**Background**

After a stroke or a hand injury, many people can't open or close a hand unaided, and need hundreds of slow repetitions a day. A consumer health brand wants a pneumatic hand rehabilitation glove with a USB pump unit for home use. It will be made under contract and sold without a fitting visit, so a helper at home must be able to put it on, use it and keep it working.

**Goals**

- Curl and straighten all five digits of a weak right hand: index, middle and ring through at least 160 degrees each, the little finger 140 and the thumb 90. A stroke takes 5 s at most.
- Help to hold a cup of 0.3 kg, 60 g to a digit.
- Let the user rest any digit while the others work, with the free hand and no tools.
- Let the hand go when the unit is stopped or loses power.
- Allow worn air parts to be changed without resewing the glove.

**Constraints**

- Volume: 30,000 a year.
- Hand: medium; wrist about 170 mm round, fingertips 60 mm, thumb 75 mm. The finger joints lie about 8 mm under the skin of the back.
- Air: 80 kPa rated, limited even if the controller fails.
- Supply: 5 V through USB Type-C, 6 W at most.
- Pump unit: within 115 x 95 x 60 mm without hose and lead. It lies on a table and leaves the hand 0.8 m of reach.
- Mass: 500 g for the set.
- Abuse: a 50 N thumb press on the control panel; a 40 N push on the hose connection.
- The maker is a contract manufacturer with plastics, metal, textile and electronics departments. Toolmakers, finishers, printers and catalogue suppliers are within reach.

The designer's answer:

**What the hand asks for**

A 60 g share of the cup at the pad of a straight finger, 97 mm from where the drive starts to bend, asks 0.06 x 9.81 x 0.097 = 0.057 N m. The joints lie 9 mm under the middle of a 2 mm cloth. A curl of 180 degrees therefore lengthens the cloth by pi x 9 = 28 mm, and anything on top of it by more. I design for 180 degrees on three fingers, 160 on the little one and 100 on the thumb.

**1. A bellows on the back of each digit**

Air lengthens a tube that is tied to the finger's back, so it arches and curls the finger. Suction shortens it again.

- *Rigid links with pins* would need their axes on fourteen joints of a hand we never measure. Cloth and bellows bend wherever the joints are.
- *A smooth silicone tube*, 16 mm across with a 1 mm wall, must stretch 72%. At about 1 MPa that takes 0.72 x 47 mm2 = 34 N, against 12 N of thrust at 80 kPa.

Folds give the length cheaply. They are 16 mm outside and 9 mm inside, so the thrust is 0.08 x pi x 6.25² = 9.8 N. The bellows' axis stands 11.5 mm over the cloth and 21.5 mm over the joints, so a full curl asks pi x 21.5 = 68 mm, or 2.6 mm from each of 26 folds.

**2. Four folds from clip to clip**

Clips repeat every 13.5 mm, and each has a rib in a valley, so a whole number of folds must fit between them. Four give a pitch of 3.375 mm. Five would give 2.7 mm; less the 1.6 mm crest, that leaves 1.1 mm for valley and flanks, too little for a mould blade with a 1.2 mm tip. Three would make each fold open 3.6 mm and spend more thrust on bending its own wall. The bellows is a 65 Shore A polyolefin elastomer with a 0.4 mm wall.

**3. Cloth that stretches, and the torque left over**

Each digit has one unbroken neoprene back, cut with its stretch lengthwise. The cloth is specified at 0.35 MPa modulus at most up to 30%. The 28 x 2 mm back pulls with 0.35 x 0.30 x 56 = 5.9 N; I allow 7.5 N with the sewn flanges. The folds hold back an estimated 2.1 N, still to be tested.

| | Torque |
|---|---|
| Straight finger | 9.8 x 12.5 mm = 0.123 N m |
| Full curl | 7.7 x 21.5 - 7.5 x 9 = 98 N mm, or 0.098 N m |
| Little finger, whose bellows is rolled 42 degrees off its joints' axes | 0.098 x cos 42 = 0.073 N m |

**4. Sewn seats, snapped air parts**

A bellows sewn in for good would condemn the glove at its first leak. Flat acetal seats are sewn to the cloth like buttons, and each bellows snaps onto them with its root block, clips and cap. There are 28 polypropylene clips, six on each long digit and five on thumb and little finger. A curled bellows pushes them outward with 9.8 N x 0.45 rad = 4.4 N each on average. The claw outside each leg catches 0.5 mm under a bar of the seat, and a keeper inside stops the leg from spreading.

The bellows' neck is welded onto an HDPE root block behind the knuckle, and its blown-shut head sits in a polypropylene tip cap. A 19 mm strap across the palm holds the root blocks down.

**5. One pump, two solenoids, and taps for the digits**

A solenoid for each digit would be simple to use. With four digits rested it draws 4 x 1.2 W on top of the pump's 3 W, which breaks the 6 W limit. Five hand-turned stopcocks draw nothing. Their 28 mm handles stand at different heights so that they pass each other.

A plain tap would shut the air into a curled digit, which would then stay curled when the unit stops. These taps are three-way: a shut one closes the line from the distributor and opens its digit to the room through a 2.2 mm vent. The ways are 2.4 mm wide in a 5.9 mm plug, so the vent opens at 42 degrees of turn and the line closes at 48: a tap left halfway traps no air either.

The diaphragm pump blows one way only, so two three-way solenoids swap its ports:

- **Bend:** pump and inlet solenoid.
- **Straighten:** pump and outlet solenoid.
- **No current:** the glove is open to the room, past the pump.

A spring relief valve on the glove's own line opens at 80 kPa whatever the controller does. Parts under air must also bear the pump's 100 kPa stall: a bellows' crest then sees 0.1 x 8 / 0.4 = 2 MPa, and more where it is blown thin, so it needs a burst test.

**6. Manifold on the wrist, one hose to the table**

Five tubes from the table would drag on the hand. One 7 x 4 mm hose feeds a distributor on the cuff, and 5 x 3 mm tubes fan out from it. These are soft PVC, whose plasticiser can craze ABS, so the distributor is rigid PVC. In the case, silicone tubes keep a 12 mm bend radius so that suction doesn't kink them.

**7. The pump unit**

The pump head is 27 mm across and lies behind the control board, in a case 50 mm deep. The motor sits in a foam sleeve and the solenoids on foam pads, all under one clamp. The acrylic lens is unbroken, with touch springs behind it. Eight legs of the light box carry a thumb's press to the board.

**8. Leads**

The Type-C socket feeds the main board through a 1.5 A resettable fuse; the pump has its own 1 A fuse. A jammed motor would draw 1.7 A, or 8.5 W, until that fuse trips, so the pump's drive holds the current to 0.8 A and switches the motor off after 1 s at that limit. Supply, pump and solenoids use three connector series, so no lead fits a header where it does harm. The two solenoid leads can be exchanged, which swaps bending and straightening; the final test shows it.

**Making 30,000 a year**

- **Cloth, film and foam:** die-cut. Fingertip pockets are formed over a last.
- **Bellows:** blow-moulded in one shot, with rounded crests and valleys and no core.
- **Clips, seats, caps, blocks, taps, fittings and housings:** injection-moulded. Walls are drafted, the cap seat, light mask and light box are set back at their gates, and slides or fixed pins form the airways.
- **Stopcock liners:** pressed silicone.
- **Lens:** laser-cut acrylic.
- **Boards:** FR4, with coiled touch springs soldered on.
- **Bought:** pump, solenoids, relief valve, tubes, O-ring, cable tie, connectors, USB lead, screws and feet.

**Assembly and service**

1. Fit the socket board, pump, solenoids, clamp and tubes into the case base.
2. Build lens, light box and main board into the shell, plug in the leads, close with four screws and stick the feet over them.
3. Sew one hook patch to the strap; sew the other, the strap, manifold base and root seats to the wrap.
4. Sew clip and cap seats to each flat back, catch loop and pocket in its edge seam, and sew the back under its tab.
5. Weld each bellows to its block, test it for leaks, add its clips, and snap it onto the seats. Snap on the cap. For service the cap, then the bellows with its block and clips, unsnap.
6. Cement the lid into the distributor and lay it in, push on stopcocks and tubes, tie the hose, screw on the cover and glue its plate over the screws.
7. Plug in hose and lead, and test both strokes, first with all taps open and then with each one shut in turn: a tap or plug fitted back to front blows off air.

**Check against the brief**

| Target | Verdict |
|---|---|
| Curl 160 / 140 / 90 degrees | 180 / 160 / 100 by working, in a hand that doesn't resist; to be tested, as the folds' stiffness is an estimate. Suction straightens with up to 0.13 N m, but not safely until the lugs below are in |
| Stroke in 5 s | To be tested. Bellows and hose take about 110 cm3 of free air, 1.9 s at 3.5 l/min, but flow falls as pressure rises |
| Hundreds of strokes a day | Not shown: a life must be agreed with the buyer, and bellows, welds, clips, pump and solenoids cycled to it |
| 60 g a digit | Met with the weight lying on the digits: the worst, the little finger, has 0.073 N m and needs 0.06 x 9.81 x 0.084 = 0.049. Missed for an upright cup held by friction alone: at a friction of 0.5 the thumb must press with 2.9 N, or 0.25 N m with its pad, and gets 0.12 at most and, with its bellows rolled 15 degrees off the joints' axes, 0.098 x cos 15 = 0.095 in full curl; the wearer must add the rest. Question to the buyer: is that help enough, or should the thumb get a larger bellows with 0.25 / 0.095 = 2.6 times the torque, and clips, seats, block and cap of its own? |
| Rest any digit by hand | Each digit has its own tap. Turning it with one hand is to be tested, as the taps hang on soft tubes and must be steadied meanwhile |
| Let go on stop or power loss | Met: open digits empty through the unit, and a digit shut off while curled empties through its own tap's vent. The three-way taps are still to be tested for leaks |
| Change air parts without resewing | Met as to sewing; the snaps have flat undersides, so how a helper frees them is still to be worked out and tried. For the distributor, its tubes and the hose the cover's glued plate must be peeled off, and for the pump the feet, which hide the case's screws |
| 80 kPa limit | Valve set at 80 kPa; its rise at full flow is to be tested |
| 6 W at 5 V | Met by working in running: 3 + 1.2 + 0.75 = 5 W. Not shown with a jammed pump: 0.8 x 5 + 1.2 + 0.75 = 5.95 W. Its drive holds the current to (6 - 1.2 - 0.75) / 5 = 0.8 A and switches off a stalled motor, as the 1 A fuse then no longer would; starting against pressure is to be tested, and the unit's whole draw measured, as the 0.75 W for lamps and controller is an estimate and nothing is left over; the drive's limit must come down by its own tolerance |
| Fit to the hand | Pockets are about 63 and 78 mm round inside. The cuff is drawn at about 200 mm, and must lap 30 mm further on the wrist; wear, and putting it on with a helper, to be tested |
| Unit 115 x 95 x 60 mm | Met: 99 x 84 x 53 mm with feet |
| 0.8 m reach | Met: hose about 1 m |
| 500 g | Estimated at 450 g; to be weighed |
| 50 N on the panel | Met on strength: the board, as a strip 62 mm wide over 56 mm, sees 26 MPa of FR4's 340 or so, and the lens alone, over its 49 mm opening, 33 of acrylic's 70; a press on the middle key, 5.5 mm from the lower screws' line, pulls on those two with about 23 N each, or 1 MPa of shear in their bosses |
| 40 N on the hose connection | Met: the cheeks beside the socket see 40 x 9.5 / 43 = 9 MPa at their foot, of PC-ABS's 50 or so |

**Limits still open, and one hazard I don't accept**

- The torque is small; a strongly spastic hand will resist it. The buyer must say whether such hands are excluded.
- The folds don't close fully: 1.8 mm stays between crests. The wearer's own joints therefore end the straightening, with up to 6.1 N x 21.5 mm = 0.13 N m. That can bend a weak finger backwards, which I don't accept: before their moulds are cut, clips, root block and cap must get lugs that butt when the digit is straight; a test must show that they stop every joint in time and don't rub the folds.
- Blown walls run thin at the crests. By estimate a fully curled tube flattens at 64 kPa of suction, against the pump's 50; this needs testing.
- Strokes are timed. Nothing senses the finger's position, and there is no separate emergency stop. A risk analysis must show whether the middle key and pulling the lead are enough.

The model doesn't have the lugs on clips, root blocks and caps yet. Still to be worked out are their height over the folds, their reach across gaps of 6.5 mm between clips and 11.6 mm at the root block, and how far the seats tilt on the soft cloth when the lugs butt.

design.py (build123d, millimetres) builds the pieces and their assembly, and ends with product, the parts list, where each made piece names the folder of its shop programs. Its other words: bodies: what moves as one, the first standing still; joins: how the copies of a body hold; joints: a tree, each at 0 in the pose drawn; stops: copies that meet at the end of a range; cables: drawn only; order: each copy with the way it comes from, and how far; show: about six seconds of the product at work; stands: false if it is held, hung or bolted down; mounted: what a wall, door or bench holds; slings: cloth or cord fast to two bodies; yearly: how many are made in a year; spec: the ratings, loads, sizes and flows of such a product; drives: what moves each axis; tools: tool points with their payload. Part 1 of 3:

FILE: design.py
"""Pneumatic hand rehabilitation glove, right hand, with its USB pump unit."""
import math

from build123d import *


BOTTOM = (Align.CENTER, Align.CENTER, Align.MIN)
TOP = (Align.CENTER, Align.CENTER, Align.MAX)
DRAFT = 1
RIB_DRAFT = 0.6
SHUT_OFF = 3  # the lean of a notch's edges, along which the mould's halves shut on each other
GATE_BACK = 0.4  # a gated edge is set back so far, which leaves the gate's vestige over 0.5 of room to the next piece

# ---- Bellows and their seats. A digit's x runs to its tip, z out of its back, z = 0 is the top of the orange cloth.
PITCH = 13.5  # from band to band
AXIS = 11.5  # the bellows' axis over the cloth
BAND_D, BAND_W = 18, 7
BAND_BORE, BAND_THROAT, CLAW_W = 16.2, 12.4, 4  # the legs close under the folds, and end in forks
BAR_T, FORK_TOP, PRONG_TIP = 0.8, 6.3, 0.5  # the seat's bar that a fork straddles, the top of the fork's slit, and the land at its tips
BAND_RIB, BAND_RIB_T = 1.3, 0.8  # its rib reaches so far into a valley
SEAT_T = 3.4
TOOTH_Z, TOOTH_CATCH, TOOTH_LAND, SNAP_PLAY = 1.9, 0.5, 0.4, 0.1  # a seat's teeth: their underside, and how far they catch
EYE_D, EYE_PITCH, GROOVE_W, GROOVE_DEEP = 1.4, 3.2, 2.4, 0.6  # eyes as in a button, in a groove for the thread
FOLD_D, FOLDS = 16, 4  # folds from band to band
FOLD_PITCH = PITCH / FOLDS
FOLD_BORE, FOLD_WALL, CREST, VALLEY = 9, 0.4, 1.6, 1.2  # crest and valley: their widths outside, both fully rounded; the valley's is the tip of a mould blade
FIRST_FOLD, LAST_FOLD = FOLD_PITCH, -FOLD_PITCH  # where the folds start, from the root, and where they end, from the last pitch
SPIGOT_X = 2.25  # where the root block's spigot ends in the neck, and the bellows is free to bend
LONG, SHORT = 7, 6  # pitches of a digit
CAP_X, CAP_L, CAP_WALL, NOSE_L, NOSE_DROP = -3.5, 14, 1.5, 6, 13
TIP_HEAD_D, TIP_HEAD_L, HEAD_DRAFT, CAP_PLAY, CAP_RIB, CAP_RIB_W = 14.5, 3, 7, 0.35, 1.4, 10  # the bellows' closed end, in its cap
CAP_ROWS, CAP_TOOTH_L = 8, 5  # between the two rows of eyes in its seat
ROOT_L, ROOT_W, ROOT_H, ROOT_WALL, ROOT_FRONT, ROOT_CROWN = 19, 15, 20, 1.8, -1.6, 1.2
ROOT_EYE, ROOT_EYE_Z, ROOT_BORE, LEDGE = 12.5, 1.2, 6.5, 1
ROOT_SEAT_L, ROOT_SEAT_W, ROOT_ROWS, ROOT_TOOTH_L, ARM_T, ARM_ROOT = 15, 11, 5, 2.4, 1, 2  # four spring arms, from the middle of its sides
ROOT_RELIEF = (0.5, 3, 3)  # in the block, for the vestige of its seat's gate: deep, wide and high

# ---- Tubes and barbs
TUBE_D, TUBE_BORE = 5, 3
HOSE_D, HOSE_BORE = 7, 4
BARB_L, BARB_OVER, RIDGE_L, AIRWAY = 6, 0.8, 2.5, 1.6
HOSE_BARB_L, HOSE_BARB_OVER, HOSE_AIRWAY = 10, 1.2, 2.4
TIE_BORE, TIE_W, TIE_T, TIE_HEAD, TIE_X = 6.7, 2.5, 1, (5, 4.7, 3.6), 3.2  # a cable tie 2.5 x 100, drawn tight behind the hose's barb

# ---- Stopcock: ports along x, plug along z
COCK_D, COCK_H = 10.5, 13
COCK_BORE, PLUG_D, PLUG_PLAY, COCK_WAY, COCK_VENT = 7.8, 5.9, 0.3, 2.4, 2.2  # the ways are so wide that the vent opens before the line shuts
LINER_D, LINER_BORE, LINER_H, EAR_H = 7.9, 5.5, 5.2, 1.4  # the plug squeezes its wall by a fifth, and it grows into the room under the plug's shoulder
PLUG_BEAD, BEAD_W, PLUG_TAIL, PLUG_SLIT, SLIT_TOP = 0.55, 3.2, 2.4, 3.4, -2.6
DETENT_D, DETENT_H, DETENT_RISE = 1.2, 0.8, 0.3  # a pip on each leg of the plug, which bends the leg by 0.15 between two notches
HUB_D, HANDLE_L, HANDLE_W, HANDLE_H = 10.5, 28, 4.4, 4.6
HUB_BLEND, DIMPLE_D, DIMPLE_DEEP = 5, 6.5, 0.4
COCK_TURN, LUG_ANGLE, LUG_H = 90, 30, 2

# ---- Manifold: x toward the fingers, z = 0 on the cuff
MANIFOLD_L, MANIFOLD_W, MANIFOLD_H, MANIFOLD_WALL, MANIFOLD_DRAFT = 43, 66, 20, 1.8, 1.5
MANIFOLD_BOW, MANIFOLD_CORNER = (5, 3.5), 3.5  # how far front and sides bow out
PORT_Z = 7.5
FRONT_PORTS, REAR_PORT = (22.5, 7.5, -7.5, -22.5), 22.5
FRONT_NOTCH = (10, 16.5)  # width and top
NOTCHES = [(1, y, *FRONT_NOTCH) for y in FRONT_PORTS] + [(-1, y, d + play, PORT_Z + d / 2 + 0.4) for y, d, play in ((REAR_PORT, TUBE_D, 1), (-REAR_PORT, HOSE_D, 0.6))]  # front or rear, y, width, top
CHAMBER_X, CHAMBER_L, CHAMBER_W, CHAMBER_H, CHAMBER_WALL = -3, 9, 54, 10, 1.4
CHAMBER_EDGE = 1  # round its foot, which leaves a straight land in the nest
LID_LAP, LID_PLAY, LID_WALL, DIGIT_AIRWAY = 2.8, 0.05, 1.1, 1.4
CUP_XS, CUP_YS = (-13.5, 8.5), {"middle": 14, "little": -21}  # a rear and a front cup stand on each of these strips of the cuff
CUP_SIZE, CUP_WALL, CUP_EYES = (7.4, 13), 1.4, 3  # inside, with room for a needle bar of 6
PLATE_IN, PLATE_T = 3, 0.5  # the plate on the cover
MANIFOLD_SCREWS, MANIFOLD_SEAT = ((-13.5, 0), (13, 0)), 9  # under the plate

# ---- Cloth. The wrap's pattern: x from the cuff's edge to the knuckles, y toward the thumb, from the middle finger's strip.
CLOTH, POCKET_T, HOOK_T = 2, 1.5, 1
THUMB_SIDE = [(7, 20, 12), (12, 43, 20), (8, 57, 10), (4, 48, 16)]  # flat, then a bend's angle and radius
LITTLE_SIDE = [(7, 23, 10), (14, 20, 10), (14, 82, 10), (None, 67, 18)]  # the last flat closes the cuff
CUFF_L, FLAP_L, FLAP_R, PALM_L = 42, 34, 18, 34
CUFF_BACK = (9, 18)  # the cuff runs back under the manifold, from its thumb side to its other, and on round the wrist
LIFTS = {"ring": (63, 11), "little": (56, 18)}  # tabs that flare from the cuff: x and angle
LIFT_R, TAB_W, TAB_HEEL = 20, 16, -18  # a tab follows its root block, from this x on
BACK_X, BACK_LAP = -2, 8  # where a digit's back starts, and how far the tab laps over it
FINGER_W, THUMB_W = 28, 33
TIP_PAST, TIP_FLAT = 21, 3  # cloth past the last pitch, and the straight between its two corners
FINGER_ROOM, THUMB_ROOM = (21, 18.5, 54), (25, 22.5, 43)
LOOP_L, LOOP_MORE, LOOP_NECK = 15, 2, 20  # a loop is so much deeper than the pocket, and leans in by this angle to its flanges
FLANGE_R = 1.7  # where a pocket turns out to its flange
STITCH_IN, THREAD_D = 2, 0.5
STRAP_W, STRAP_L = 19, 206
STRAP_FOLDS = [(64, 2, 95, 4), (102, 42, 82, 12), (174, 1, 132, 12)]  # over the web, across the palm, and round the hand's edge to the little finger's tab: x, slant, angle, radius
STRAP_LIES = (40, -8, 20, 16)  # its free end beside the index strip: x, y, heading, roll
HOOKS, STRAP_HOOK_X = {"strap": (22, 12), "cuff": (24, 14)}, 20
TAG_D, TAG_REACH, TAG_TAIL, TAG_T, TAG_WRAP = 20, 21, 8, 0.5, 300

# A digit: its root on the pattern (x, y from the middle of its strip), its splay there, its pitches, the x at which its loop starts,
# and its joints (name, x, range).
FINGER = [("knuckle", SPIGOT_X, 75), ("middle joint", 4 * PITCH, 60), ("end joint", 6 * PITCH, 45)]
DIGITS = {
    "thumb": (62, 7, 30, SHORT, 35, [("knuckle", SPIGOT_X, 45), ("end joint", 50, 55)]),
    "index": (87, -2, 3, LONG, 39, FINGER),
    "middle": (94, -7, -14, LONG, 37, FINGER),
    "ring": (86, -8, -22, LONG, 38, FINGER),
    "little": (78, -10.5, -32, SHORT, 27, [("knuckle", SPIGOT_X, 60), ("middle joint", 3 * PITCH, 55), ("end joint", 5 * PITCH, 45)]),
}
AXIS_TILT = {"thumb": 15, "index": 18, "middle": 4, "ring": -22, "little": -42}  # the cloth rolls off the hand, the wearer's joints do not
# The webs between the fingers: from and to x on the first one's back, and how far the second one's laps over it (0: edge to edge)
WEBS = {("middle", "index"): (0, 26.5, 2), ("middle", "ring"): (2, 31, 2), ("ring", "little"): (2, 26, 0)}
CROTCH_R = 3
BACK_EDGES = {"thumb": {1: [(12, 13)], -1: [(24, -9)]}, "index": {1: [(BACK_X, 13), (14, 11), (19, 18.5, 1), (29, FINGER_W / 2, 10)]}, "little": {-1: [(10, -12)]}}

GLOVE = Pos(-168, 8, 157) * Rot(90, 0, 0) * Rot(0, 0, 37) * Rot(0, 3, 0) * Rot(16, 0, 0)
MANIFOLD = Pos(7, -9, 1.7) * Rot(11.5, 0, 0) * Pos(0, -5.5, 0) * Rot(0, 0, -9)
COCKS = {  # in the manifold's frame: x, y, z, heading, pitch, roll. Neighbours stand at different heights, so that each handle passes the next in every setting
    "thumb": (6, 61, -19, 0, 11, -82),
    "index": (39, 35.5, 5.5, 28, 5, -3),
    "middle": (38, 15.5, 15.5, 23, -1, -10),
    "ring": (39, -4, 10, 15, 7, 5),
    "little": (32.5, -23, 4, 9, 9, 5),
}

# ---- Pump unit: x to the right, y up, z out of its face
CASE_W, CASE_H, CASE_R, CASE_WALL, CASE_DRAFT = 99, 84, 29, 2, 0.75
CASE_DEEP, BASE_H, BASE_EDGE, LIP_H = 50, 4, 3, 2
RIM = 2.5
LENS_T, MASK_T, FILM_T, BOX_T = 1.5, 1.2, 0.5, 1.2  # lens, mask, diffuser and the light box's plate
DIGIT_Y, SEGMENT_PITCH, SEGMENT_W = 10.5, 13.4, 2.9
MODE_LAMPS, MODE_D = ((-19, 19.5), (-19, -0.5)), 4
DASH_AT, DASH_SIZE = (12, 17), (5, 2.5)
KEYS, KEY_D, KEY_RING = ((-16, -15), (0, -22.5), (16, -15)), 11, 1  # the lit ring's width, and that of its two webs
SPRING_D, KEY_WIRE = 13, 0.6
WINDOW, WINDOW_PLAY, WELL_Z, WELL_DRAFT = (49, 62), 0.2, -8.5, 1.5  # the opening in the deck; where the light wells end
WELL_CORNER, WELL_ROOT = 0.7, BOX_T / 2  # inside corners of the light box: along the wells, and at its plate
BOX_LEGS, BOX_LEG_D = [(side * x, y) for side in (-1, 1) for x, y in ((21.5, 28), (21.5, -27), (7, -12), (9, -27))], 2.4  # at the corners, and round the keys
BOARD_W, BOARD_H, BOARD_T, BOARD_CORNER, BOARD_Z = 62, 66, 1.6, 2, -10
BOARD_SCREWS = [(x, y) for x in (-27.5, 27.5) for y in (-28, 28)]
HEADERS = {"supply": (25.5, -19, 90), "pump": (25.5, -1, 90), "outlet": (19, 0, 90), "inlet": (10, -30, 0)}
SERIES = {"supply": "XH", "pump": "PH", "outlet": "ZH", "inlet": "ZH"}  # each kind of lead has a plug that fits no other kind's header
JST = {"XH": ((7.4, 5.75, 7), (5.7, 4.1, 7.5), 2.5, 9.8), "PH": ((5.9, 4.5, 6), (4.8, 3.3, 6.5), 2, 8), "ZH": ((4.5, 3.5, 4.5), (3.5, 2.5, 4.2), 1.5, 5.6)}  # two ways: header, plug, pitch, mated height
CASE_SCREWS, CASE_JOINT_Z = [(x, y) for x in (-35, 35) for y in (-25.5, 25.5)], -19
PUMP_Y, PUMP_Z, PUMP_X = 17, -31, -4  # x: where head and motor meet
HEAD_D, HEAD_L, MOTOR_D, MOTOR_L, PUMP_PORTS = 27, 21, 24.4, 31, 6  # a 370 diaphragm pump
SLEEVE_T, SLEEVE_L, SLEEVE_SQUEEZE = 3, 24, 1
VALVE_X, VALVE_YS, VALVE_Z = 5, (-11, -29), -38.5
COIL_L, VALVE_W, VALVE_H, VALVE_HEAD, VALVE_PORTS = 20, 12, 15, (12, 10), (-9, -3)  # a 0520 solenoid valve; its head's length and height
RELIEF_D, RELIEF_L = 8, 10
PAD_SIZE, PAD_T, PAD_X = (12, 11), 3, 6.6  # foam under each solenoid, squeezed by a third
CLAMP_X, CLAMP_W, CLAMP_T, CLAMP_SCREWS = 11, 10, 2, (36.5, -2, -20)
TEE_X, TEE_HUB = -22.6, 2.5
SOCKET_D, SOCKET_BORE, SOCKET_L, SOCKET_FLANGE, SOCKET_FLANGE_X = 10, 7.2, 9, 13, 5.25
GRIP_L, GRIP_D, GRIP_CORE, GRIP_RIBS, GRIP_RIB = 14.5, 8, 6.6, 5, 1.7  # the hose plug's ribbed grip, as slim as the hose on its barb, stands 12 out of the case
RING_BORE, RING_CORD, RING_GROOVE = 4.5, 1.5, 2.1  # squeezed by a sixth
RING_X, PLUG_NOSE, SOCKET_LIP, AIR_PORT_D = 4, 7, 0.08, 10.8  # the O-ring snaps in behind the lip
USB_Y, USB_Z, USB_OVERHANG = -9, -38, 1.2
USB_BOARD, USB_SCREWS, USB_HEADER = (20, 22), ((-6.5, 7.7), (-6.5, -7.7)), -6
USB_MOUTH, USB_SHELL, USB_NOSE = (8.34, 2.56), (8.94, 3.16, 6.8), (8.25, 2.4, 6.65)  # USB Type-C
USB_TONGUE, USB_PORT = (6.69, 0.7, 4.45), (14, 8.4)  # USB Type-C
USB_A, USB_A_GRIP = (12, 4.5, 12), (16, 8, 19)  # USB Type-A
USB_GRIP, USB_RELIEF, LEAD_D, WIRE_D = (10, 6, 17), 10, 3, 1
FOOT_D, FOOT_H = 10, 3
VENTS, VENT_PITCH, VENT_SIZE = 5, 4.5, (2, 22)
SMALL_PILOT, SMALL_HOLE, SMALL_BOSS, SMALL_HEAD, PILOT_DEEP = 1.75, 2.5, 4.8, 4.2, 8  # for 2.2 tapping screws
LARGE_PILOT, LARGE_HOLE, LARGE_BOSS, LARGE_HEAD = 2.3, 3.2, 6, 5.5  # for 2.9 tapping screws


def outline(points):
    """A face through corners (x, y) or (x, y, radius)."""
    with BuildSketch() as sketch:
        turn = sum(a[0] * b[1] - a[1] * b[0] for a, b in zip(points, [*points[1:], points[0]]))
        Polygon(*[tuple(p[:2]) for p in points][:: 1 if turn > 0 else -1], align=None)
        for radius in dict.fromkeys(p[2] for p in points if p[2:]):
            corners = sketch.vertices()
            fillet([min(corners, key=lambda v: math.dist((v.X, v.Y), p[:2])) for p in points if p[2:] == (radius,)], radius)
    return sketch.face()


def spot(place, x=0, y=0, z=0):
    return (place * Pos(x, y, z)).position


def way(place, x=0, y=0, z=0):
    return spot(place, x, y, z) - spot(place)


def hanging(x, y, z):
    return Pos(x, y, z) * Rot(180, 0, 0)


def lean(height, angle=DRAFT):
    return height * math.tan(math.radians(angle))


def turned(points):
    """A solid of revolution about x, from corners (x, r)."""
    with BuildPart() as solid:
        with BuildSketch():
            add(outline(points))
        revolve(axis=Axis.X)
    return solid.part


def barb(bore=TUBE_BORE, length=BARB_L, over=BARB_OVER, ridges=1):
    """A barb along x from its flared root, for a tube of that bore."""
    stem, ridge = bore / 2 + 0.2, (bore + over) / 2
    teeth = [point for k in range(ridges, 0, -1) for x in [length - k * RIDGE_L] for point in ((x, stem), (x, ridge), (x + 0.5, ridge))]
    return turned([(-1, 0), (-1, stem + 0.25), (0, stem + 0.25), (1, stem), *teeth, (length, bore / 2 + 0.05), (length, 0)])


def hose_barb():
    return barb(HOSE_BORE, HOSE_BARB_L, HOSE_BARB_OVER, 2)


def core_pin(d, length, draft=RIB_DRAFT):
    """A drafted airway along x, widest at its mouth x = 0."""
    return turned([(0, 0), (0, d / 2), (-length, d / 2 - lean(length, draft)), (-length, 0)])


def post(d, height, draft=RIB_DRAFT):
    """A drafted round post on z = 0."""
    with BuildPart() as solid:
        Cone(d / 2, d / 2 - lean(height, draft), height, align=BOTTOM)
    return solid.part


def rib(length, width, height, corner=0):
    """A drafted rib on z = 0."""
    with BuildPart() as solid:
        with BuildSketch():
            RectangleRounded(length, width, corner) if corner else Rectangle(length, width)
        extrude(amount=height, taper=RIB_DRAFT)
    return solid.part


# ================================================================ cloth
def allowance(angle, radius, t=CLOTH):
    return math.radians(abs(angle)) * (radius + t / 2)


def bend_frame(bend):
    start, end = Vector(*bend[0]), Vector(*bend[1])
    return Plane(start, x_dir=end - start, z_dir=(0, 0, 1)).location, (end - start).length


def beyond(bend, t=CLOTH):
    """Where the cloth left of a bend (from, to, angle, radius) goes; a positive angle folds it up."""
    (frame, _), angle, radius = bend_frame(bend), bend[2], bend[3]
    half, pivot = allowance(angle, radius, t) / 2, t + radius if angle > 0 else -radius
    return frame * Pos(0, -half, pivot) * Rot(angle, 0, 0) * Pos(0, -half, -pivot) * frame.inverse()


def draped(pattern, bends, base, t=CLOTH):
    """A flat pattern, rolled along its bends; the panel at base stays flat."""
    flat, zones = outline(pattern), []
    for bend in bends:
        frame, length = bend_frame(bend)
        zones.append(frame * Pos(length / 2, 0) * Face.make_rect(length + 0.02, allowance(*bend[2:], t)))
    panels = flat.cut(*zones).faces()
    panel_at = lambda point: min(range(len(panels)), key=lambda k: panels[k].distance_to(point))
    places, rolls = {panel_at(Vector(*base)): Location()}, []
    for bend, zone in zip(bends, zones):
        (frame, length), angle, radius = bend_frame(bend), bend[2], bend[3]
        half, pivot = allowance(angle, radius, t) / 2, t + radius if angle > 0 else -radius
        before = places[panel_at(spot(frame, length / 2, -half - 0.1))]
        places[panel_at(spot(frame, length / 2, half + 0.1))] = before * beyond(bend, t)
        corners, ends = [frame.inverse() * Location(v.center()) for v in (flat & zone).vertices()], []
        for side in (-half, half):
            xs = [c.position.X for c in corners if abs(c.position.Y - side) < 1e-4]
            ends.append((min(xs), max(xs)))
        sections = []
        for share in (k / 8 for k in range(9)):
            low, high = (a + (b - a) * share for a, b in zip(*ends))
            at = before * frame * Pos(0, -half, pivot) * Rot(angle * share, 0, 0) * Pos(0, 0, -pivot)
            sections.append(at * Wire.make_polygon([(low, 0, 0), (high, 0, 0), (high, 0, t), (low, 0, t)]))
        rolls.append(Solid.make_loft(sections))
    with BuildPart() as cloth:
        for k, panel in enumerate(panels):
            extrude(places[k] * panel, amount=t, dir=way(places[k], z=1))
        add(rolls)
    return cloth.part


def cut_cloth(pattern, t=CLOTH):
    with BuildPart() as cloth:
        extrude(outline(pattern), amount=t, dir=(0, 0, 1))
    return cloth.part


def side_of_wrap(rows, side, closing=0):
    """For each bend of one side: the y at which it starts and ends on the pattern, its angle and radius."""
    y, out = 0, []
    for flat, angle, radius in rows:
        start = y + side * (closing if flat is None else flat)
        y = start + side * allowance(angle, radius)
        out.append((start, y, angle, radius))
    return out


def long_bend(row, length=CUFF_L):
    start, end, angle, radius = row
    return (*[(-CUFF_BACK[1], (start + end) / 2), (length, (start + end) / 2)][:: 1 if end > start else -1], -angle, radius)


def strip_place(rows):
    """Where the strip of the wrap beyond these bends lies."""
    return math.prod((beyond(long_bend(row)) for row in rows), start=Location())


def cuff_gap(closing):
    return spot(strip_place(THUMB_BENDS).inverse() * strip_place(side_of_wrap(LITTLE_SIDE, -1, closing)), z=CLOTH).Z + HOOK_T


THUMB_BENDS = side_of_wrap(THUMB_SIDE, 1)
LITTLE_BENDS = side_of_wrap(LITTLE_SIDE, -1, cuff_gap(0) / (cuff_gap(0) - cuff_gap(1)))
STRIPS = {  # the wrap's flat strips: the bends before each, and its edges on the thumb's side and the other
    "thumb": (THUMB_BENDS[:2], THUMB_BENDS[2][0], THUMB_BENDS[1][1]),
    "index": (THUMB_BENDS[:1], THUMB_BENDS[1][0], THUMB_BENDS[0][1]),
    "middle": ([], THUMB_BENDS[0][0], LITTLE_BENDS[0][0]),
    "ring": (LITTLE_BENDS[:1], LITTLE_BENDS[0][1], LITTLE_BENDS[1][0]),
    "little": (LITTLE_BENDS[:2], LITTLE_BENDS[1][1], LITTLE_BENDS[2][0]),
}
LIFT_BENDS = {name: ((x, STRIPS[name][1]), (x, STRIPS[name][2]), angle, LIFT_R) for name, (x, angle) in LIFTS.items()}
FLAP = strip_place(THUMB_BENDS) * Pos(0, THUMB_BENDS[-1][1])  # the cuff's outer end, on the palm side


def root_on_pattern(name):
    x, y, splay = DIGITS[name][:3]
    return Pos(x, sum(STRIPS[name][1:]) / 2 + y) * Rot(0, 0, splay)


def root_place(name):
    return strip_place(STRIPS[name][0]) * (beyond(LIFT_BENDS[name]) if name in LIFTS else Location()) * root_on_pattern(name)


def wrap_pattern():
    """The wrap's outline and bends: a cuff, and a tab for each digit."""
    seam, heel = ({name: [tuple(spot(root_on_pattern(name), x, side * width / 2))[:2] for side in (1, -1)] for name in DIGITS} for x, width in ((BACK_X + BACK_LAP, TAB_W), (TAB_HEEL, ROOT_W)))
    slit = {name: x - allowance(angle, LIFT_R) / 2 - CLOTH for name, (x, angle) in LIFTS.items()}
    neck = {name: x + allowance(angle, LIFT_R) / 2 + 0.5 for name, (x, angle) in LIFTS.items()}
    web, back = DIGITS["thumb"][0] - 2, DIGITS["index"][0] - 3
    thumb_front = [(back, back), (back, web), (CUFF_L, CUFF_L), (CUFF_L, CUFF_L)]
    little_front = [(slit["ring"], slit["ring"]), (slit["little"], slit["little"]), (slit["little"], CUFF_L), (CUFF_L, CUFF_L)]
    thumb, little = ([[(a, row[0]), (b, row[1])] for row, (a, b) in zip(*rows)] for rows in ((THUMB_BENDS, thumb_front), (LITTLE_BENDS, little_front)))
    tab = lambda name: [(neck[name], STRIPS[name][1]), heel[name][0], *seam[name], *heel[name][1:] * (heel[name][1][0] > neck[name]), (neck[name], STRIPS[name][2])]
    flap, palm = THUMB_BENDS[-1][1] + FLAP_L, LITTLE_BENDS[-1][1] - PALM_L
    rear = [(0, LITTLE_BENDS[3][1]), (-CUFF_BACK[1], LITTLE_BENDS[3][0]), (-CUFF_BACK[1], LITTLE_BENDS[2][0]), (-CUFF_BACK[0], THUMB_BENDS[0][1]), (0, THUMB_BENDS[1][0])]
    points = [(0, flap, FLAP_R), (CUFF_L, flap, FLAP_R), *thumb[2][::-1], *seam["thumb"], *thumb[1][::-1], *seam["index"], *thumb[0][::-1], *seam["middle"], heel["middle"][1],
              (slit["ring"] + 8, STRIPS["middle"][2]), *little[0], *tab("ring"), *little[1], *tab("little"), *little[2], (CUFF_L, palm, 8), (0, palm, 8), *rear]
    bends = [long_bend(row, max(front)) for row, front in zip(THUMB_BENDS + LITTLE_BENDS, thumb_front + little_front)]
    return points, bends + list(LIFT_BENDS.values())


def make_wrap():
    return draped(*wrap_pattern(), (CUFF_L / 2, 0))


def digit_width(name):
    return THUMB_W if name == "thumb" else FINGER_W


def digit_room(name):
    return THUMB_ROOM if name == "thumb" else FINGER_ROOM


def digit_end(name):
    return root_place(name) * Pos(DIGITS[name][3] * PITCH)


def band_places(name):
    return [root_place(name) * Pos(k * PITCH) for k in range(1, DIGITS[name][3])]


def web_seam(under, over):
    """The ends of the line along which two neighbouring backs meet."""
    *ends, lap = WEBS[under, over]
    low, high = root_place(under) * Pos(0, 0, 0 if lap else -CLOTH), root_place(over) * Pos(0, 0, -CLOTH)
    height = lambda x, y: spot(high.inverse() * low, x, y).Z
    return [low * Pos(x, height(x, 0) / (height(x, 0) - height(x, 1))) for x in ends]


def back_edges(name):
    """The corners of a back from its root to where it has its full width: on its thumb side (1), and on its other side (-1)."""
    edges, half, loop = dict(BACK_EDGES.get(name, {})), digit_width(name) / 2, DIGITS[name][4]
    for pair in (pair for pair in WEBS if name in pair):
        ends = [spot(root_place(name).inverse() * end) for end in web_seam(*pair)]
        side, lap = (1 if ends[1].Y > 0 else -1), WEBS[pair][2] * (name == pair[1])
        corners = [(end.X, end.Y + side * lap) for end in ends]
        x, y = corners[1]
        edges[side] = corners + [(x + 1, side * half, CROTCH_R)] * (abs(y) > half + CROTCH_R)
    return {side: corners + [(loop, side * half)] * (abs(corners[-1][1]) != half) for side, corners in edges.items()}


def tip_corners(end, width):
    return [(end, side * width / 2, (width - TIP_FLAT) / 2) for side in (1, -1)]


def back_pattern(name):
    """One piece from the tab to the fingertip, cut with the cloth's stretch along it."""
    edges = back_edges(name)
    return [(BACK_X, TAB_W / 2), *edges[1], *tip_corners(DIGITS[name][3] * PITCH + TIP_PAST, digit_width(name)), *edges[-1][::-1], (BACK_X, -TAB_W / 2)]


def make_thumb_back():
    return cut_cloth(back_pattern("thumb"))


def make_index_back():
    return cut_cloth(back_pattern("index"))


def make_middle_back():
    return cut_cloth(back_pattern("middle"))


def make_ring_back():
    return cut_cloth(back_pattern("ring"))


def make_little_back():
    return cut_cloth(back_pattern("little"))


def finger_last(room, width, inset=0, past=0):
    """The fingertip that a pocket is shaped over: its rim on z = 0, its mouth at x = 0. Where it runs on past the rim, it flares to the flange."""
    r, straight, length = room[0] / 2 - inset, room[1] - room[0] / 2, room[2] - width / 2
    rim = r + lean(straight, 3)
    foot = [(rim + FLANGE_R + 0.2, -past), (rim + FLANGE_R + 0.2, 0), (rim, 0, FLANGE_R)] if past else [(rim, 0)]
    with BuildPart() as last:
        with BuildSketch(Plane.YZ.offset(length)) as half:
            add(outline([(0, -past), *foot, (r - lean(r, 3), straight + r, r - 0.5), (0, straight + r)]))
        section = half.sketch.face()
        revolve(section, axis=Axis((length, 0, 0), (0, 0, -1)), revolution_arc=180)
        extrude([section, section.mirror(Plane.XZ)], amount=length + past, dir=(-1, 0, 0))
    return last.part


def flange_pattern(room, width, inset=0, past=0):
    return [(-past, width / 2 - inset), *tip_corners(room[2] - inset, width - 2 * inset), (-past, inset - width / 2)]


def pocket(room, width):
    """Its flange lies flat under the back, out to the edge, and is caught in the edge seam."""
    with BuildPart() as cloth:
        add([finger_last(room, width), cut_cloth(flange_pattern(room, width), POCKET_T)])
        add(finger_last(room, width, POCKET_T, 1), mode=Mode.SUBTRACT)
    return cloth.part


def make_pocket():
    return pocket(FINGER_ROOM, FINGER_W)


def make_thumb_pocket():
    return pocket(THUMB_ROOM, THUMB_W)


def loop_pattern(room, width):
    """Round the first phalanx. Both ends turn out flat under the back, and are caught in the edge seam."""
    t, r, sin, cos = POCKET_T, room[0] / 2, math.sin(math.radians(LOOP_NECK)), math.cos(math.radians(LOOP_NECK))
    leg = (room[1] + LOOP_MORE - r - 2 * t - (r + t) * sin) / cos
    flange, turn = width / 2 - (r + t) * cos + leg * sin, (-90 - LOOP_NECK, t)
    y, bends = 0, []
    for flat, (angle, radius) in ((flange, turn), (leg, (180 + 2 * LOOP_NECK, r - t)), (leg, turn)):
        arc = allowance(angle, radius, t)
        y += flat + arc
        bends.append(((0, y - arc / 2), (LOOP_L, y - arc / 2), angle, radius))
    return [(0, 0), (LOOP_L, 0), (LOOP_L, y + flange), (0, y + flange)], bends


def make_finger_loop():
    return draped(*loop_pattern(FINGER_ROOM, FINGER_W), (LOOP_L / 2, 1), POCKET_T)


def make_thumb_loop():
    return draped(*loop_pattern(THUMB_ROOM, THUMB_W), (LOOP_L / 2, 1), POCKET_T)


def strap_pattern():
    half, bends = STRAP_W / 2, []
    for x, slant, angle, radius in STRAP_FOLDS:
        reach = half / math.cos(math.radians(slant)) + allowance(angle, radius) / 2 * abs(math.tan(math.radians(slant))) + 0.5
        bends.append((*[tuple(spot(Pos(x) * Rot(0, 0, slant), 0, y))[:2] for y in (reach, -reach)], -angle, radius))
    return [(0, half, half - 0.5), (STRAP_L, half), (STRAP_L, -half), (0, -half, half - 0.5)], bends


def make_strap():
    """Box-stitched under the little finger's tab, it is drawn across the palm and hooked to the wrap: it holds the root blocks down on the hand."""
    return draped(*strap_pattern(), (STRAP_W, 0))


STRAP = (strip_place(THUMB_BENDS[:1]) * Pos(0, THUMB_BENDS[1][0], -THUMB_BENDS[1][3]) * Rot(-STRAP_LIES[3], 0, 0)
         * Pos(*STRAP_LIES[:2], THUMB_BENDS[1][3] + CLOTH + HOOK_T) * Rot(0, 0, STRAP_LIES[2]))


def hook_pattern(name):
    x, y = (size / 2 for size in HOOKS[name])
    return [(-x, -y, 2), (x, -y, 2), (x, y, 2), (-x, y, 2)]


def make_strap_hook():
    return cut_cloth(hook_pattern("strap"), HOOK_T)


def make_cuff_hook():
    return cut_cloth(hook_pattern("cuff"), HOOK_T)


def tag_pattern():
    """A round label whose tail curls round the thumb's tube."""
    r, tail, arc = TAG_D / 2, TAG_TAIL / 2, allowance(TAG_WRAP, TUBE_D / 2, TAG_T)
    half = [(tail, arc + 1), (tail, r - TAG_REACH - 0.3), (r, r / 2 - TAG_REACH + 0.2, r - 0.2), (r, -TAG_REACH - r, r - 0.2)]
    return half + [(-x, *rest) for x, *rest in half[::-1]], [((-tail, arc / 2), (tail, arc / 2), -TAG_WRAP, TUBE_D / 2)]


def make_tag():
    return draped(*tag_pattern(), (0, -TAG_REACH), TAG_T)


# ================================================================ bellows, bands, caps and roots
NECK_X, HEAD_X = ROOT_FRONT + 0.2, CAP_X + CAP_WALL + CAP_PLAY


def bellows_line(pitches, inset=0):
    """The outside of a bellows, as (x, r); with inset, its inside. It starts with a plain neck, and is blown shut with a head for the cap."""
    crest, root, head = FOLD_D / 2 - inset, FOLD_BORE / 2 + FOLD_WALL - inset, TIP_HEAD_D / 2 - inset
    shift = inset * math.tan(math.atan2(crest - root, (FOLD_PITCH - CREST - VALLEY) / 2) / 2)  # keeps the wall even along a flank
    low, high, crest_r, valley_r = VALLEY / 2 + shift, (FOLD_PITCH - CREST) / 2 + shift, CREST / 2 - inset, VALLEY / 2 + inset
    line, shoulder = [(NECK_X, root)], pitches * PITCH + HEAD_X
    for x in (FIRST_FOLD + k * FOLD_PITCH for k in range(fold_count(pitches))):
        line += [(x + low, root, valley_r), (x + high, crest, crest_r), (x + FOLD_PITCH - high, crest, crest_r), (x + FOLD_PITCH - low, root, valley_r)]
    rear, front = shoulder + inset, shoulder + TIP_HEAD_L - inset
    return line + [(rear, root), (rear + lean(head - root, HEAD_DRAFT), head, crest_r), (front - lean(head, HEAD_DRAFT), head, crest_r), (front, 0)]


def fold_count(pitches):
    return round((pitches * PITCH + LAST_FOLD - FIRST_FOLD) / FOLD_PITCH)


def bellows(pitches):
    """One tube a digit, blown in one shot. The folds run on under the bands."""
    # The folds are fitted as open as they leave the mould, and are not packed
    return turned([*bellows_line(pitches), *bellows_line(pitches, FOLD_WALL)[::-1]])


def make_long_bellows():
    return bellows(LONG)


def make_short_bellows():
    return bellows(SHORT)


def tooth(length):
    """On a seat's side y = 0: a flat underside that catches, and a lead-in of 30 degrees."""
    tip = SNAP_PLAY + TOOTH_CATCH
    with BuildPart() as catch:
        with BuildSketch(Plane.YZ):
            add(outline([(-tip, TOOTH_Z), (tip, TOOTH_Z), (tip, TOOTH_Z + TOOTH_LAND), (-0.05, SEAT_T), (-tip, SEAT_T)]))
        extrude(amount=length / 2, both=True)
    return catch.part


def seat(face, rows, eyes, teeth, tooth_y, catch):
    """Flat on top, and sewn to the flat cloth like a button: nothing stands in the way of needle bar and clamp. Each row of stitches runs across, so the cloth can stretch between the rows."""
    with BuildPart() as plate:
        extrude(Pos(0, 0, TOOTH_Z) * face, amount=SEAT_T - TOOTH_Z, dir=(0, 0, 1), taper=DRAFT)
        extrude(plate.faces().sort_by(Axis.Z)[0], amount=TOOTH_Z, taper=DRAFT)
        with Locations(*[Pos(x) * Rot(0, 0, turn) * Pos(0, tooth_y) for x in teeth for turn in (0, 180)]):
            add(catch)
        with BuildSketch(Plane.XY.offset(SEAT_T)):
            with Locations(*[(x, 0) for x in rows]):
                SlotCenterToCenter((eyes - 1) * EYE_PITCH, GROOVE_W, rotation=90)
        extrude(amount=-GROOVE_DEEP, mode=Mode.SUBTRACT)
        with Locations(*[(x, 0) for x in rows]):
            with GridLocations(0, EYE_PITCH, 1, eyes):
                Cylinder(EYE_D / 2, SEAT_T, align=BOTTOM, mode=Mode.SUBTRACT)
    return plate.part


BAR_Y, FORK_SLIT = BAND_BORE / 2 - SNAP_PLAY - BAR_T / 2, BAR_T + 2 * SNAP_PLAY
CLAW_Y = BAR_Y + BAR_T / 2 - TOOTH_CATCH


def make_band_seat():
    """A notch at each end takes a fork of the band, and a bar bridges the notch."""
    notch = CLAW_W + 2 * SNAP_PLAY
    with BuildSketch() as plan:
        RectangleRounded(BAND_W, BAND_D, 0.4)
        Rectangle(notch, BAND_D, mode=Mode.SUBTRACT)
        Rectangle(BAND_W, BAND_THROAT - 2 * SNAP_PLAY)
    with BuildPart() as bar:
        with Locations((0, 0, TOOTH_Z)):
            Box(notch + 0.2, BAR_T, SEAT_T - TOOTH_Z, align=BOTTOM)
    with BuildPart() as plate:
        add(seat(plan.face(), [0], 4, [0], BAR_Y, bar.part))
        with Locations((0, 0, SEAT_T)):  # the thread's groove runs out into the notches
            Box(GROOVE_W, BAND_THROAT, GROOVE_DEEP, align=TOP, mode=Mode.SUBTRACT)
    return plate.part


def make_band():
    """A horseshoe that clips over the bellows, with its rib in a valley, and then onto its seat.
    Each leg's fork straddles a bar: the claw outside snaps under it, and the keeper inside stops the bellows from spreading the leg."""
    r, bore, throat, shoulder = BAND_D / 2, BAND_BORE / 2, BAND_THROAT / 2, SEAT_T - AXIS
    tip, catch, inner = SNAP_PLAY - AXIS, TOOTH_Z - SNAP_PLAY - AXIS, bore - FORK_SLIT
    claw = [(bore, shoulder + 1), (bore, catch), (CLAW_Y, catch), (CLAW_Y, catch - TOOTH_LAND), (r - PRONG_TIP, tip), (r, tip), (r, shoulder + 1)]
    keeper = [(throat, shoulder + 1), (throat, tip), (throat + PRONG_TIP, tip), (inner, shoulder - 1), (inner, shoulder + 1)]
    with BuildPart() as band:
        with BuildSketch(Plane.YZ):
            Circle(r)
            Rectangle(BAND_D, -shoulder, align=(Align.CENTER, Align.MAX))
            Circle(bore, mode=Mode.SUBTRACT)
            Rectangle(BAND_THROAT, AXIS, align=(Align.CENTER, Align.MAX), mode=Mode.SUBTRACT)
            with Locations((BAR_Y, shoulder), (-BAR_Y, shoulder)):
                SlotOverall(2 * (FORK_TOP - SEAT_T), FORK_SLIT, rotation=90, mode=Mode.SUBTRACT)
        extrude(amount=BAND_W / 2, both=True, taper=RIB_DRAFT)
        with BuildSketch(Plane.YZ):
            add([outline([(side * y, z) for y, z in prong]) for prong in (claw, keeper) for side in (1, -1)])
        extrude(amount=CLAW_W / 2, both=True, taper=RIB_DRAFT)
        with BuildSketch(Plane.YZ):
            Circle((r + bore) / 2)
            Circle(bore - BAND_RIB, mode=Mode.SUBTRACT)
            Rectangle(BAND_BORE - 2 * BAND_RIB, AXIS, align=(Align.CENTER, Align.MAX), mode=Mode.SUBTRACT)
        extrude(amount=BAND_RIB_T / 2, both=True)
    return band.part


def cap_body(inset=0, past=0):
    r, floor, rear, front, top = BAND_D / 2 - inset, -AXIS - past, CAP_X + inset, CAP_X + CAP_L - inset, BAND_D / 2 + 1
    with BuildPart() as body:
        with BuildSketch(Plane.YZ.offset(rear - 1)):
            with BuildLine():
                arc = CenterArc((0, 0), r, DRAFT, 180 - 2 * DRAFT)
                Polyline(arc @ 1, (-r + lean(floor), floor), (r - lean(floor), floor), arc @ 0)
            make_face()
        extrude(amount=CAP_L + 2)
        with BuildSketch(Plane.XZ):
            add(outline([(rear - lean(past), floor), (front + lean(past), floor), (front - lean(AXIS + top), top), (rear + lean(AXIS + top), top)]))
        extrude(amount=BAND_D, both=True, mode=Mode.INTERSECT)
        nose = Plane((CAP_X + CAP_L - NOSE_L, 0, BAND_D / 2), x_dir=(0, 1, 0), z_dir=(NOSE_DROP, 0, NOSE_L))
        split(bisect_by=nose.offset(-inset), keep=Keep.BOTTOM)
    return body.part


CAP_SEAT_L, CAP_SEAT_Y = CAP_L - CAP_WALL - 2 * (SNAP_PLAY + GATE_BACK), BAND_D / 2 - CAP_WALL + lean(AXIS - TOOTH_Z) - SNAP_PLAY
CAP_SEAT_X = CAP_X + GATE_BACK + CAP_SEAT_L / 2


def make_cap_seat():
    """Its teeth locate the cap. Both ends are set back for the gate, so it is sewn on either way round."""
    with BuildSketch() as plan:
        RectangleRounded(CAP_SEAT_L, 2 * CAP_SEAT_Y, 0.4)
    return seat(plan.face(), [-CAP_ROWS / 2, CAP_ROWS / 2], 4, [0], CAP_SEAT_Y, tooth(CAP_TOOTH_L))


def cap_window(side, deep=2 * CAP_WALL):
    """Takes a tooth of the seat."""
    with BuildPart() as window:
        with BuildSketch(Plane.XZ.offset(-side * CAP_SEAT_Y)):
            with Locations((CAP_SEAT_X, (SEAT_T + TOOTH_Z) / 2 - AXIS)):
                Rectangle(CAP_TOOTH_L + 2 * SNAP_PLAY, SEAT_T - TOOTH_Z + 2 * SNAP_PLAY)
        extrude(amount=deep, dir=(0, side, 0))
    return window.part


def cap_mouth():
    """Through the cap's rear wall: round over the bellows' neck, and wide below for the seat."""
    neck, shoulder = FOLD_BORE / 2 + FOLD_WALL + SNAP_PLAY, SEAT_T - AXIS
    y, z, inside = neck * math.cos(math.radians(SHUT_OFF)), neck * math.sin(math.radians(SHUT_OFF)), BAND_D / 2 - CAP_WALL - lean(shoulder)
    edge = [(y, z), (y + lean(z - shoulder, SHUT_OFF), shoulder), (inside, shoulder), (inside + lean(SEAT_T, SHUT_OFF), -AXIS)]
    with BuildPart() as mouth:
        with BuildSketch(Plane.YZ.offset(CAP_X + CAP_WALL + 0.5)):
            with BuildLine():
                ThreePointArc((-y, z), (0, neck), (y, z))
                Polyline(*edge, *[(-a, b) for a, b in edge[::-1]])
            make_face()
        extrude(amount=CAP_L / 2, dir=(-1, 0, 0))
    return mouth.part


def make_tip_cap():
    """Open below, it snaps onto its seat over the bellows' head, which pushes on the cross rib and pulls on the rear wall. Ribs and rear wall stand on the seat."""
    shoulder, top, rib_x = SEAT_T - AXIS, BAND_D / 2, HEAD_X + TIP_HEAD_L + CAP_PLAY + CAP_RIB / 2
    with BuildPart() as cap:
        add(cap_body())
        fillet([e for e in cap.edges() if e.bounding_box().min.X > CAP_X + 1 and e.bounding_box().max.Z > 1 - AXIS], 0.8)
        add([cap_body(CAP_WALL, 1), cap_window(1), cap_window(-1)], mode=Mode.SUBTRACT)
        add(cap_mouth(), mode=Mode.SUBTRACT)
        add(hanging(rib_x, 0, top) * rib(CAP_RIB, CAP_RIB_W, top - shoulder) & cap_body(CAP_WALL / 2))
        add(hanging(rib_x + CAP_L / 2, 0, top) * rib(CAP_L, CAP_RIB, top - shoulder) & cap_body(CAP_WALL / 2))
    return cap.part


ROOT_MIDDLE, ROOT_FLOOR = ROOT_FRONT - ROOT_L / 2, CLOTH - AXIS
ROOT_BARB, ROOT_MOUTH = Pos(ROOT_FRONT - ROOT_WALL) * Rot(0, 0, 180), Pos(SPIGOT_X)
ROOT_REAR = Pos(ROOT_FRONT - ROOT_L, 0, ROOT_EYE_Z) * Rot(0, 0, 180)


def make_root_seat():
    """Its core takes the thrust; the teeth on its four arms hold the block's floor down."""
    with BuildSketch() as plan:
        Rectangle(ROOT_SEAT_L, ROOT_SEAT_W)
        with GridLocations(ROOT_SEAT_L + ARM_ROOT, ROOT_SEAT_W - 3 * ARM_T, 2, 2):
            SlotOverall(ROOT_SEAT_L, ARM_T, mode=Mode.SUBTRACT)
    teeth = [side * (ROOT_SEAT_L - ROOT_TOOTH_L - 2 * SNAP_PLAY) / 2 for side in (-1, 1)]
    return seat(plan.face(), [-ROOT_ROWS, 0, ROOT_ROWS], 2, teeth, ROOT_SEAT_W / 2, tooth(ROOT_TOOTH_L))


def root_socket():
    """The opening in the root block's floor, for its seat. Each end has a relief for the seat's gate, and bears on both sides of it."""
    with BuildPart() as socket:
        with Locations((ROOT_MIDDLE, 0, ROOT_FLOOR)):
            Box(ROOT_SEAT_L + 2 * SNAP_PLAY, ROOT_SEAT_W + 2 * SNAP_PLAY, TOOTH_Z, align=BOTTOM)
            Box(ROOT_SEAT_L + 2 * (SNAP_PLAY + ROOT_RELIEF[0]), *ROOT_RELIEF[1:], align=BOTTOM)
    return socket.part

def make_root_block():
    """An open frame with a crowned roof, behind the knuckle. The tube comes through its rear wall to the barb.
    The bellows' neck laps the spigot in front, which backs it while two hot jaws weld it on the bench."""
    crown, spigot = (ROOT_W ** 2 / 4 + ROOT_CROWN ** 2) / (2 * ROOT_CROWN), FOLD_BORE / 2
    x, low, high, ledge = ROOT_L / 2 - ROOT_WALL, ROOT_WALL, ROOT_H - ROOT_WALL - ROOT_CROWN / 2, SEAT_T + SNAP_PLAY
    window = [(x, low), (x, ledge), (x - LEDGE, ledge), (x - LEDGE, ledge + LEDGE), (x, ledge + 1.5 * LEDGE), (x, high, 0.8)]  # its ledges stand on the seat
    with BuildPart() as root:
        with BuildSketch(Plane.XZ):
            with Locations((ROOT_MIDDLE, ROOT_FLOOR)):
                RectangleRounded(ROOT_L, ROOT_H + 1, 0.6, align=(Align.CENTER, Align.MIN))
        extrude(amount=ROOT_W / 2, both=True, taper=RIB_DRAFT)
        with Locations((ROOT_MIDDLE, 0, ROOT_FLOOR + ROOT_H - crown)):
            Cylinder(crown, 2 * ROOT_L, rotation=(0, 90, 0), mode=Mode.INTERSECT)
        for side in (1, -1):
            with BuildSketch(Plane.XZ.offset(side * ROOT_W / 2)):
                with Locations((ROOT_MIDDLE, ROOT_FLOOR)):
                    add(outline(window + [(-a, *rest) for a, *rest in window[::-1]]))
            extrude(amount=ROOT_W / 2, dir=(0, side, 0), taper=RIB_DRAFT, mode=Mode.SUBTRACT)
        add(root_socket(), mode=Mode.SUBTRACT)
        add(turned([(ROOT_FRONT - 1, 0), (ROOT_FRONT - 1, spigot), (SPIGOT_X - 0.5, spigot), (SPIGOT_X, spigot - 0.3), (SPIGOT_X, 0)]))
        with Locations(ROOT_BARB):
            add(barb())
        with Locations(ROOT_MOUTH):
            add(core_pin(ROOT_BORE, SPIGOT_X - ROOT_FRONT), mode=Mode.SUBTRACT)
        with Locations(ROOT_BARB * Pos(BARB_L)):
            add(core_pin(AIRWAY, BARB_L + ROOT_WALL + 1), mode=Mode.SUBTRACT)
        with Locations(ROOT_REAR):
            add(core_pin(ROOT_EYE, 2 * ROOT_WALL), mode=Mode.SUBTRACT)
    return root.part


# ================================================================ stopcocks
def sector(start, angle, radius):
    with BuildSketch() as wedge:
        with BuildLine():
            arc = CenterArc((0, 0), radius, start, angle)
            Polyline(arc @ 1, (0, 0), arc @ 0)
        make_face()
    return wedge.face()


def lugs(radius, sweep=0, turn=0):
    """Two opposite sectors, as wide as a lug and what it sweeps."""
    return [sector(middle + turn - LUG_ANGLE / 2, LUG_ANGLE + sweep, radius) for middle in (90, 270)]


DETENT_R = (PLUG_D - DETENT_D) / 2 + DETENT_RISE


def make_stopcock_body():
    half, tip = COCK_H / 2, COCK_D / 2 + BARB_L
    with BuildPart() as body:
        with BuildSketch():
            Circle(COCK_D / 2)
        extrude(amount=half, both=True, taper=RIB_DRAFT)
        with Locations(Pos(COCK_D / 2), Rot(0, 0, 180) * Pos(COCK_D / 2)):
            add(barb())
        with Locations(Pos(tip), Rot(0, 0, 180) * Pos(tip)):
            add(core_pin(AIRWAY, tip - 1), mode=Mode.SUBTRACT)
        with Locations(Rot(0, 0, 90) * Pos(COCK_D / 2 + 0.1)):  # the vent: a shut tap opens its digit, at +x, to the room
            add(core_pin(COCK_VENT, COCK_D / 2 - 1), mode=Mode.SUBTRACT)
        with Locations(hanging(0, 0, half)):  # the liner stands on this bore's floor, with its ports level with the airways
            add(post(COCK_BORE + 2 * lean(half, RIB_DRAFT), half + LINER_H / 2), mode=Mode.SUBTRACT)
        Cylinder((PLUG_D + PLUG_PLAY) / 2, COCK_H, mode=Mode.SUBTRACT)
        with Locations((0, 0, -half)):  # the detent's notches, open and shut
            with PolarLocations(DETENT_R, 360 // COCK_TURN):
                Cylinder(DETENT_D / 2 + 0.1, DETENT_H + 0.4, align=BOTTOM, mode=Mode.SUBTRACT)
        with BuildSketch(Plane.XY.offset(half - LUG_H - 0.3)):  # the quarter turn's stops
            add(lugs(COCK_D, COCK_TURN))
        extrude(amount=half, mode=Mode.SUBTRACT)
        with BuildSketch(Plane.XY.offset(LINER_H / 2 - EAR_H)):  # notches for the liner's ears, midway between the stops
            add(lugs(COCK_D, turn=COCK_TURN / 2))
        extrude(amount=half, mode=Mode.SUBTRACT)
    return body.part


def make_stopcock_liner():
    """Of 50 Shore A, it seals round the greased plug. Two ears keep its ports in line with the body's; with four ports it goes in either way round."""
    with BuildPart() as liner:
        Cylinder(LINER_D / 2, LINER_H)
        with BuildSketch(Plane.XY.offset(LINER_H / 2)):
            add(lugs(COCK_D / 2 - 0.3, turn=COCK_TURN / 2))
        extrude(amount=-EAR_H)
        Cylinder(LINER_BORE / 2, LINER_H, mode=Mode.SUBTRACT)
        Cylinder(COCK_WAY / 2, COCK_D, rotation=(0, 90, 0), mode=Mode.SUBTRACT)
        Cylinder(COCK_WAY / 2, COCK_D, rotation=(90, 0, 0), mode=Mode.SUBTRACT)
    return liner.part


HUB_TOP, HUB_CORE = Pos(0, 0, COCK_H / 2 + HANDLE_H + 0.5) * Rot(0, -90, 0), (3.5, 9)


def handle():
    """Two wings that blend into the hub."""
    x, y, z, hub = HANDLE_L / 2, HANDLE_W / 2, HANDLE_H / 2 - 0.1, HUB_D / 2 - 0.2
    with BuildPart() as wings:
        with BuildSketch() as plan:
            add(outline([(-x, lean(x) - y, 1.3), (0, -y), (x, lean(x) - y, 1.3), (x, y - lean(x), 1.3), (0, y), (-x, y - lean(x), 1.3)]))
            Circle(hub)
            fillet([v for v in plan.vertices() if abs(v.X) < hub and abs(v.Y) > y / 2], HUB_BLEND)
        extrude(amount=z, both=True)
        with BuildSketch(Plane.YZ):
            Rectangle(2 * HUB_D, 2 * z - 0.02)
        extrude(amount=x + 1, both=True, taper=RIB_DRAFT, mode=Mode.INTERSECT)
        fillet([e for e in wings.edges() if abs(e.center().Z) > z / 2 and e.bounding_box().size.X + abs(e.center().X) > 0.1], 1)
    return wings.part


def hub_core():
    """Cores the hub, from the dimple in its top."""
    return core_pin(*HUB_CORE) + turned([(0, 0), (0, DIMPLE_D / 2 + 0.2), (-DIMPLE_DEEP - 0.1, DIMPLE_D / 2 - 0.8), (-DIMPLE_DEEP - 0.1, 0)])


def make_stopcock_plug():
    """It turns in the liner, borne by the body's mouth and floor; the split tail snaps under the floor, and its pips click into the floor at each end of the quarter turn."""
    half, r, journal = COCK_H / 2, PLUG_D / 2, (COCK_BORE - PLUG_PLAY) / 2
    under, over, catch, end = half + 0.1, half + 0.1 + HANDLE_H, -half - 0.2, -half - PLUG_TAIL
    with BuildPart() as bead:
        with BuildSketch(Plane.XZ):
            add(outline([(0, end), (r - 0.4, end), (r + PLUG_BEAD, catch - 0.5), (r + PLUG_BEAD, catch), (0, catch)]))
        revolve(axis=Axis.Z)
        Box(BEAD_W, COCK_D, -2 * end, mode=Mode.INTERSECT)
    with BuildPart() as plug:
        with BuildSketch(Plane.XZ):
            add(outline([(0, end), (r - 0.4, end), (r, catch - 0.5), (r, half - LUG_H), (journal, half - LUG_H), (journal, under), (HUB_D / 2, under), (HUB_D / 2, over + 0.4, 1), (0, over + 0.4)]))
        revolve(axis=Axis.Z)
        add(bead.part)
        with Locations(*[(0, side * DETENT_R, catch) for side in (1, -1)]):
            Cylinder(DETENT_D / 2, DETENT_H - half - catch, align=BOTTOM)
        with Locations((0, 0, under + 0.2 + HANDLE_H / 2)):
            add(handle())
        with BuildSketch(Plane.XY.offset(under)):
            add(lugs(COCK_D / 2 - 0.05))
        extrude(amount=half - LUG_H - under)
        with Locations(Pos(r + 0.1), Rot(0, 0, 180) * Pos(r + 0.1)):
            add(core_pin(COCK_WAY, r + 0.1), mode=Mode.SUBTRACT)
        with Locations(Rot(0, 0, 270) * Pos(r + 0.1)):  # the side way, which a quarter turn brings to the digit's port
            add(core_pin(COCK_VENT, r + 0.1), mode=Mode.SUBTRACT)
        with Locations(HUB_TOP):
            add(hub_core(), mode=Mode.SUBTRACT)
        with BuildSketch(Plane.YZ):
            add(outline([(-PLUG_SLIT / 2, end - 1), (PLUG_SLIT / 2, end - 1), (PLUG_SLIT / 2, SLIT_TOP, 0.6), (-PLUG_SLIT / 2, SLIT_TOP, 0.6)]))
        extrude(amount=COCK_D / 2, both=True, taper=-RIB_DRAFT, mode=Mode.SUBTRACT)
    return plug.part


def cock_place(name):
    x, y, z, heading, pitch, roll = COCKS[name]
    return MANIFOLD * Pos(x, y, z) * Rot(0, 0, heading) * Rot(0, pitch, 0) * Rot(roll, 0, 0)


# ================================================================ manifold
def manifold_outline(inset=0):
    x, y, (front, side) = MANIFOLD_L / 2 - inset, MANIFOLD_W / 2 - inset, MANIFOLD_BOW
    with BuildSketch() as sketch:
        with BuildLine():
            Line((-x, y - side), (-x, side - y))
            ThreePointArc((-x, side - y), (-front / 2, -y), (x - front, side - y))
            ThreePointArc((x - front, side - y), (x, 0), (x - front, y - side))
            ThreePointArc((x - front, y - side), (-front / 2, y), (-x, y - side))
        make_face()
        fillet(sketch.vertices(), max(MANIFOLD_CORNER - inset, 1))
    return sketch.face()


CHAMBER_TOP = MANIFOLD_WALL + CHAMBER_H


CUPS = [(x, y, name) for name, y in CUP_YS.items() for x in CUP_XS]


def cup(x, y, strip, wall=0):
    """From the base's top down to a flat strip of the cuff; with no wall, its inside."""
    cloth = Plane(MANIFOLD.inverse() * strip_place(STRIPS[strip][0]) * Pos(0, 0, CLOTH))
    with BuildPart() as solid:
        with Locations(hanging(x, y, MANIFOLD_WALL)):
            add(rib(*[size + 2 * wall for size in CUP_SIZE], MANIFOLD_H, 2 + wall))
        split(bisect_by=cloth.offset(CUP_WALL - wall), keep=Keep.TOP)
    return solid.part


def manifold_floor():
    with BuildPart() as floor:
        with BuildSketch(Plane.XY.offset(MANIFOLD_WALL)):
            add(manifold_outline())
        extrude(amount=-MANIFOLD_WALL)
        add([cup(*at, CUP_WALL) for at in CUPS])
    return floor.part


def make_manifold_base():
    """It stands on the curved cuff on four cups, one of them under the hose, and is sewn on through their floors."""
    wall = MANIFOLD_WALL
    with BuildPart() as base:
        add(manifold_floor())
        add([cup(*at) for at in CUPS], mode=Mode.SUBTRACT)
        with Locations(*[(x, y, wall) for x, y, _ in CUPS]):
            with GridLocations(0, EYE_PITCH, 1, CUP_EYES):
                Cylinder(EYE_D / 2, MANIFOLD_H, align=TOP, mode=Mode.SUBTRACT)
        with BuildSketch(Plane.XY.offset(wall)):  # lip that locates the cover
            add(manifold_outline(wall + 0.2))
            add(manifold_outline(wall + 1.4), mode=Mode.SUBTRACT)
        extrude(amount=1.8)
        with BuildSketch(Plane.XY.offset(wall)):  # the distributor's nest
            with Locations((CHAMBER_X, 0)):
                RectangleRounded(CHAMBER_L + 2.7, CHAMBER_W + 2.7, 3.35)
                RectangleRounded(CHAMBER_L + 0.3, CHAMBER_W + 0.3, 2.15, mode=Mode.SUBTRACT)
        extrude(amount=1.8)
        with Locations(*[(x, y, wall) for x, y in MANIFOLD_SCREWS]):
            add(post(SMALL_BOSS + 0.2, MANIFOLD_SEAT - wall))
        with Locations(*[hanging(x, y, MANIFOLD_SEAT) for x, y in MANIFOLD_SCREWS]):
            add(post(SMALL_PILOT + 0.05, MANIFOLD_SEAT - wall), mode=Mode.SUBTRACT)
    return base.part


def notch(side, y, width, top):
    """A slot for a tube through the cover's front or rear wall, with a round top, open downward."""
    foot = width / 2 + lean(top, SHUT_OFF)
    with BuildPart() as slot:
        with BuildSketch(Plane.YZ.offset(side * MANIFOLD_L / 4)):
            add(outline([(y - foot, 0), (y + foot, 0), (y + width / 2, top, 2.4), (y - width / 2, top, 2.4)]))
        extrude(amount=MANIFOLD_L / 2, dir=(side, 0, 0))
    return slot.part


def plate_pattern(inset=PLATE_IN):
    x, y, (front, side) = MANIFOLD_L / 2 - inset, MANIFOLD_W / 2 - inset, MANIFOLD_BOW
    half = [(-x, y - side, 2), (-front / 2, y + side / 4, 50), (x - front + 1, y - side, 2)]
    return half + [(x + front / 2, 0, 80)] + [(a, -b, r) for a, b, r in half[::-1]]


def make_cover_plate():
    return cut_cloth(plate_pattern(), PLATE_T)


def cover_body():
    with BuildPart() as body:
        with BuildSketch(Plane.XY.offset(MANIFOLD_WALL)):
            add(manifold_outline())
        extrude(amount=MANIFOLD_H - MANIFOLD_WALL, taper=MANIFOLD_DRAFT)
        fillet(body.edges().group_by(Axis.Z)[-1], 2)
        with BuildSketch(Plane.XY.offset(MANIFOLD_H)):
            add(outline(plate_pattern(PLATE_IN - 0.3)))
        extrude(amount=-PLATE_T, mode=Mode.SUBTRACT)
    return body.part
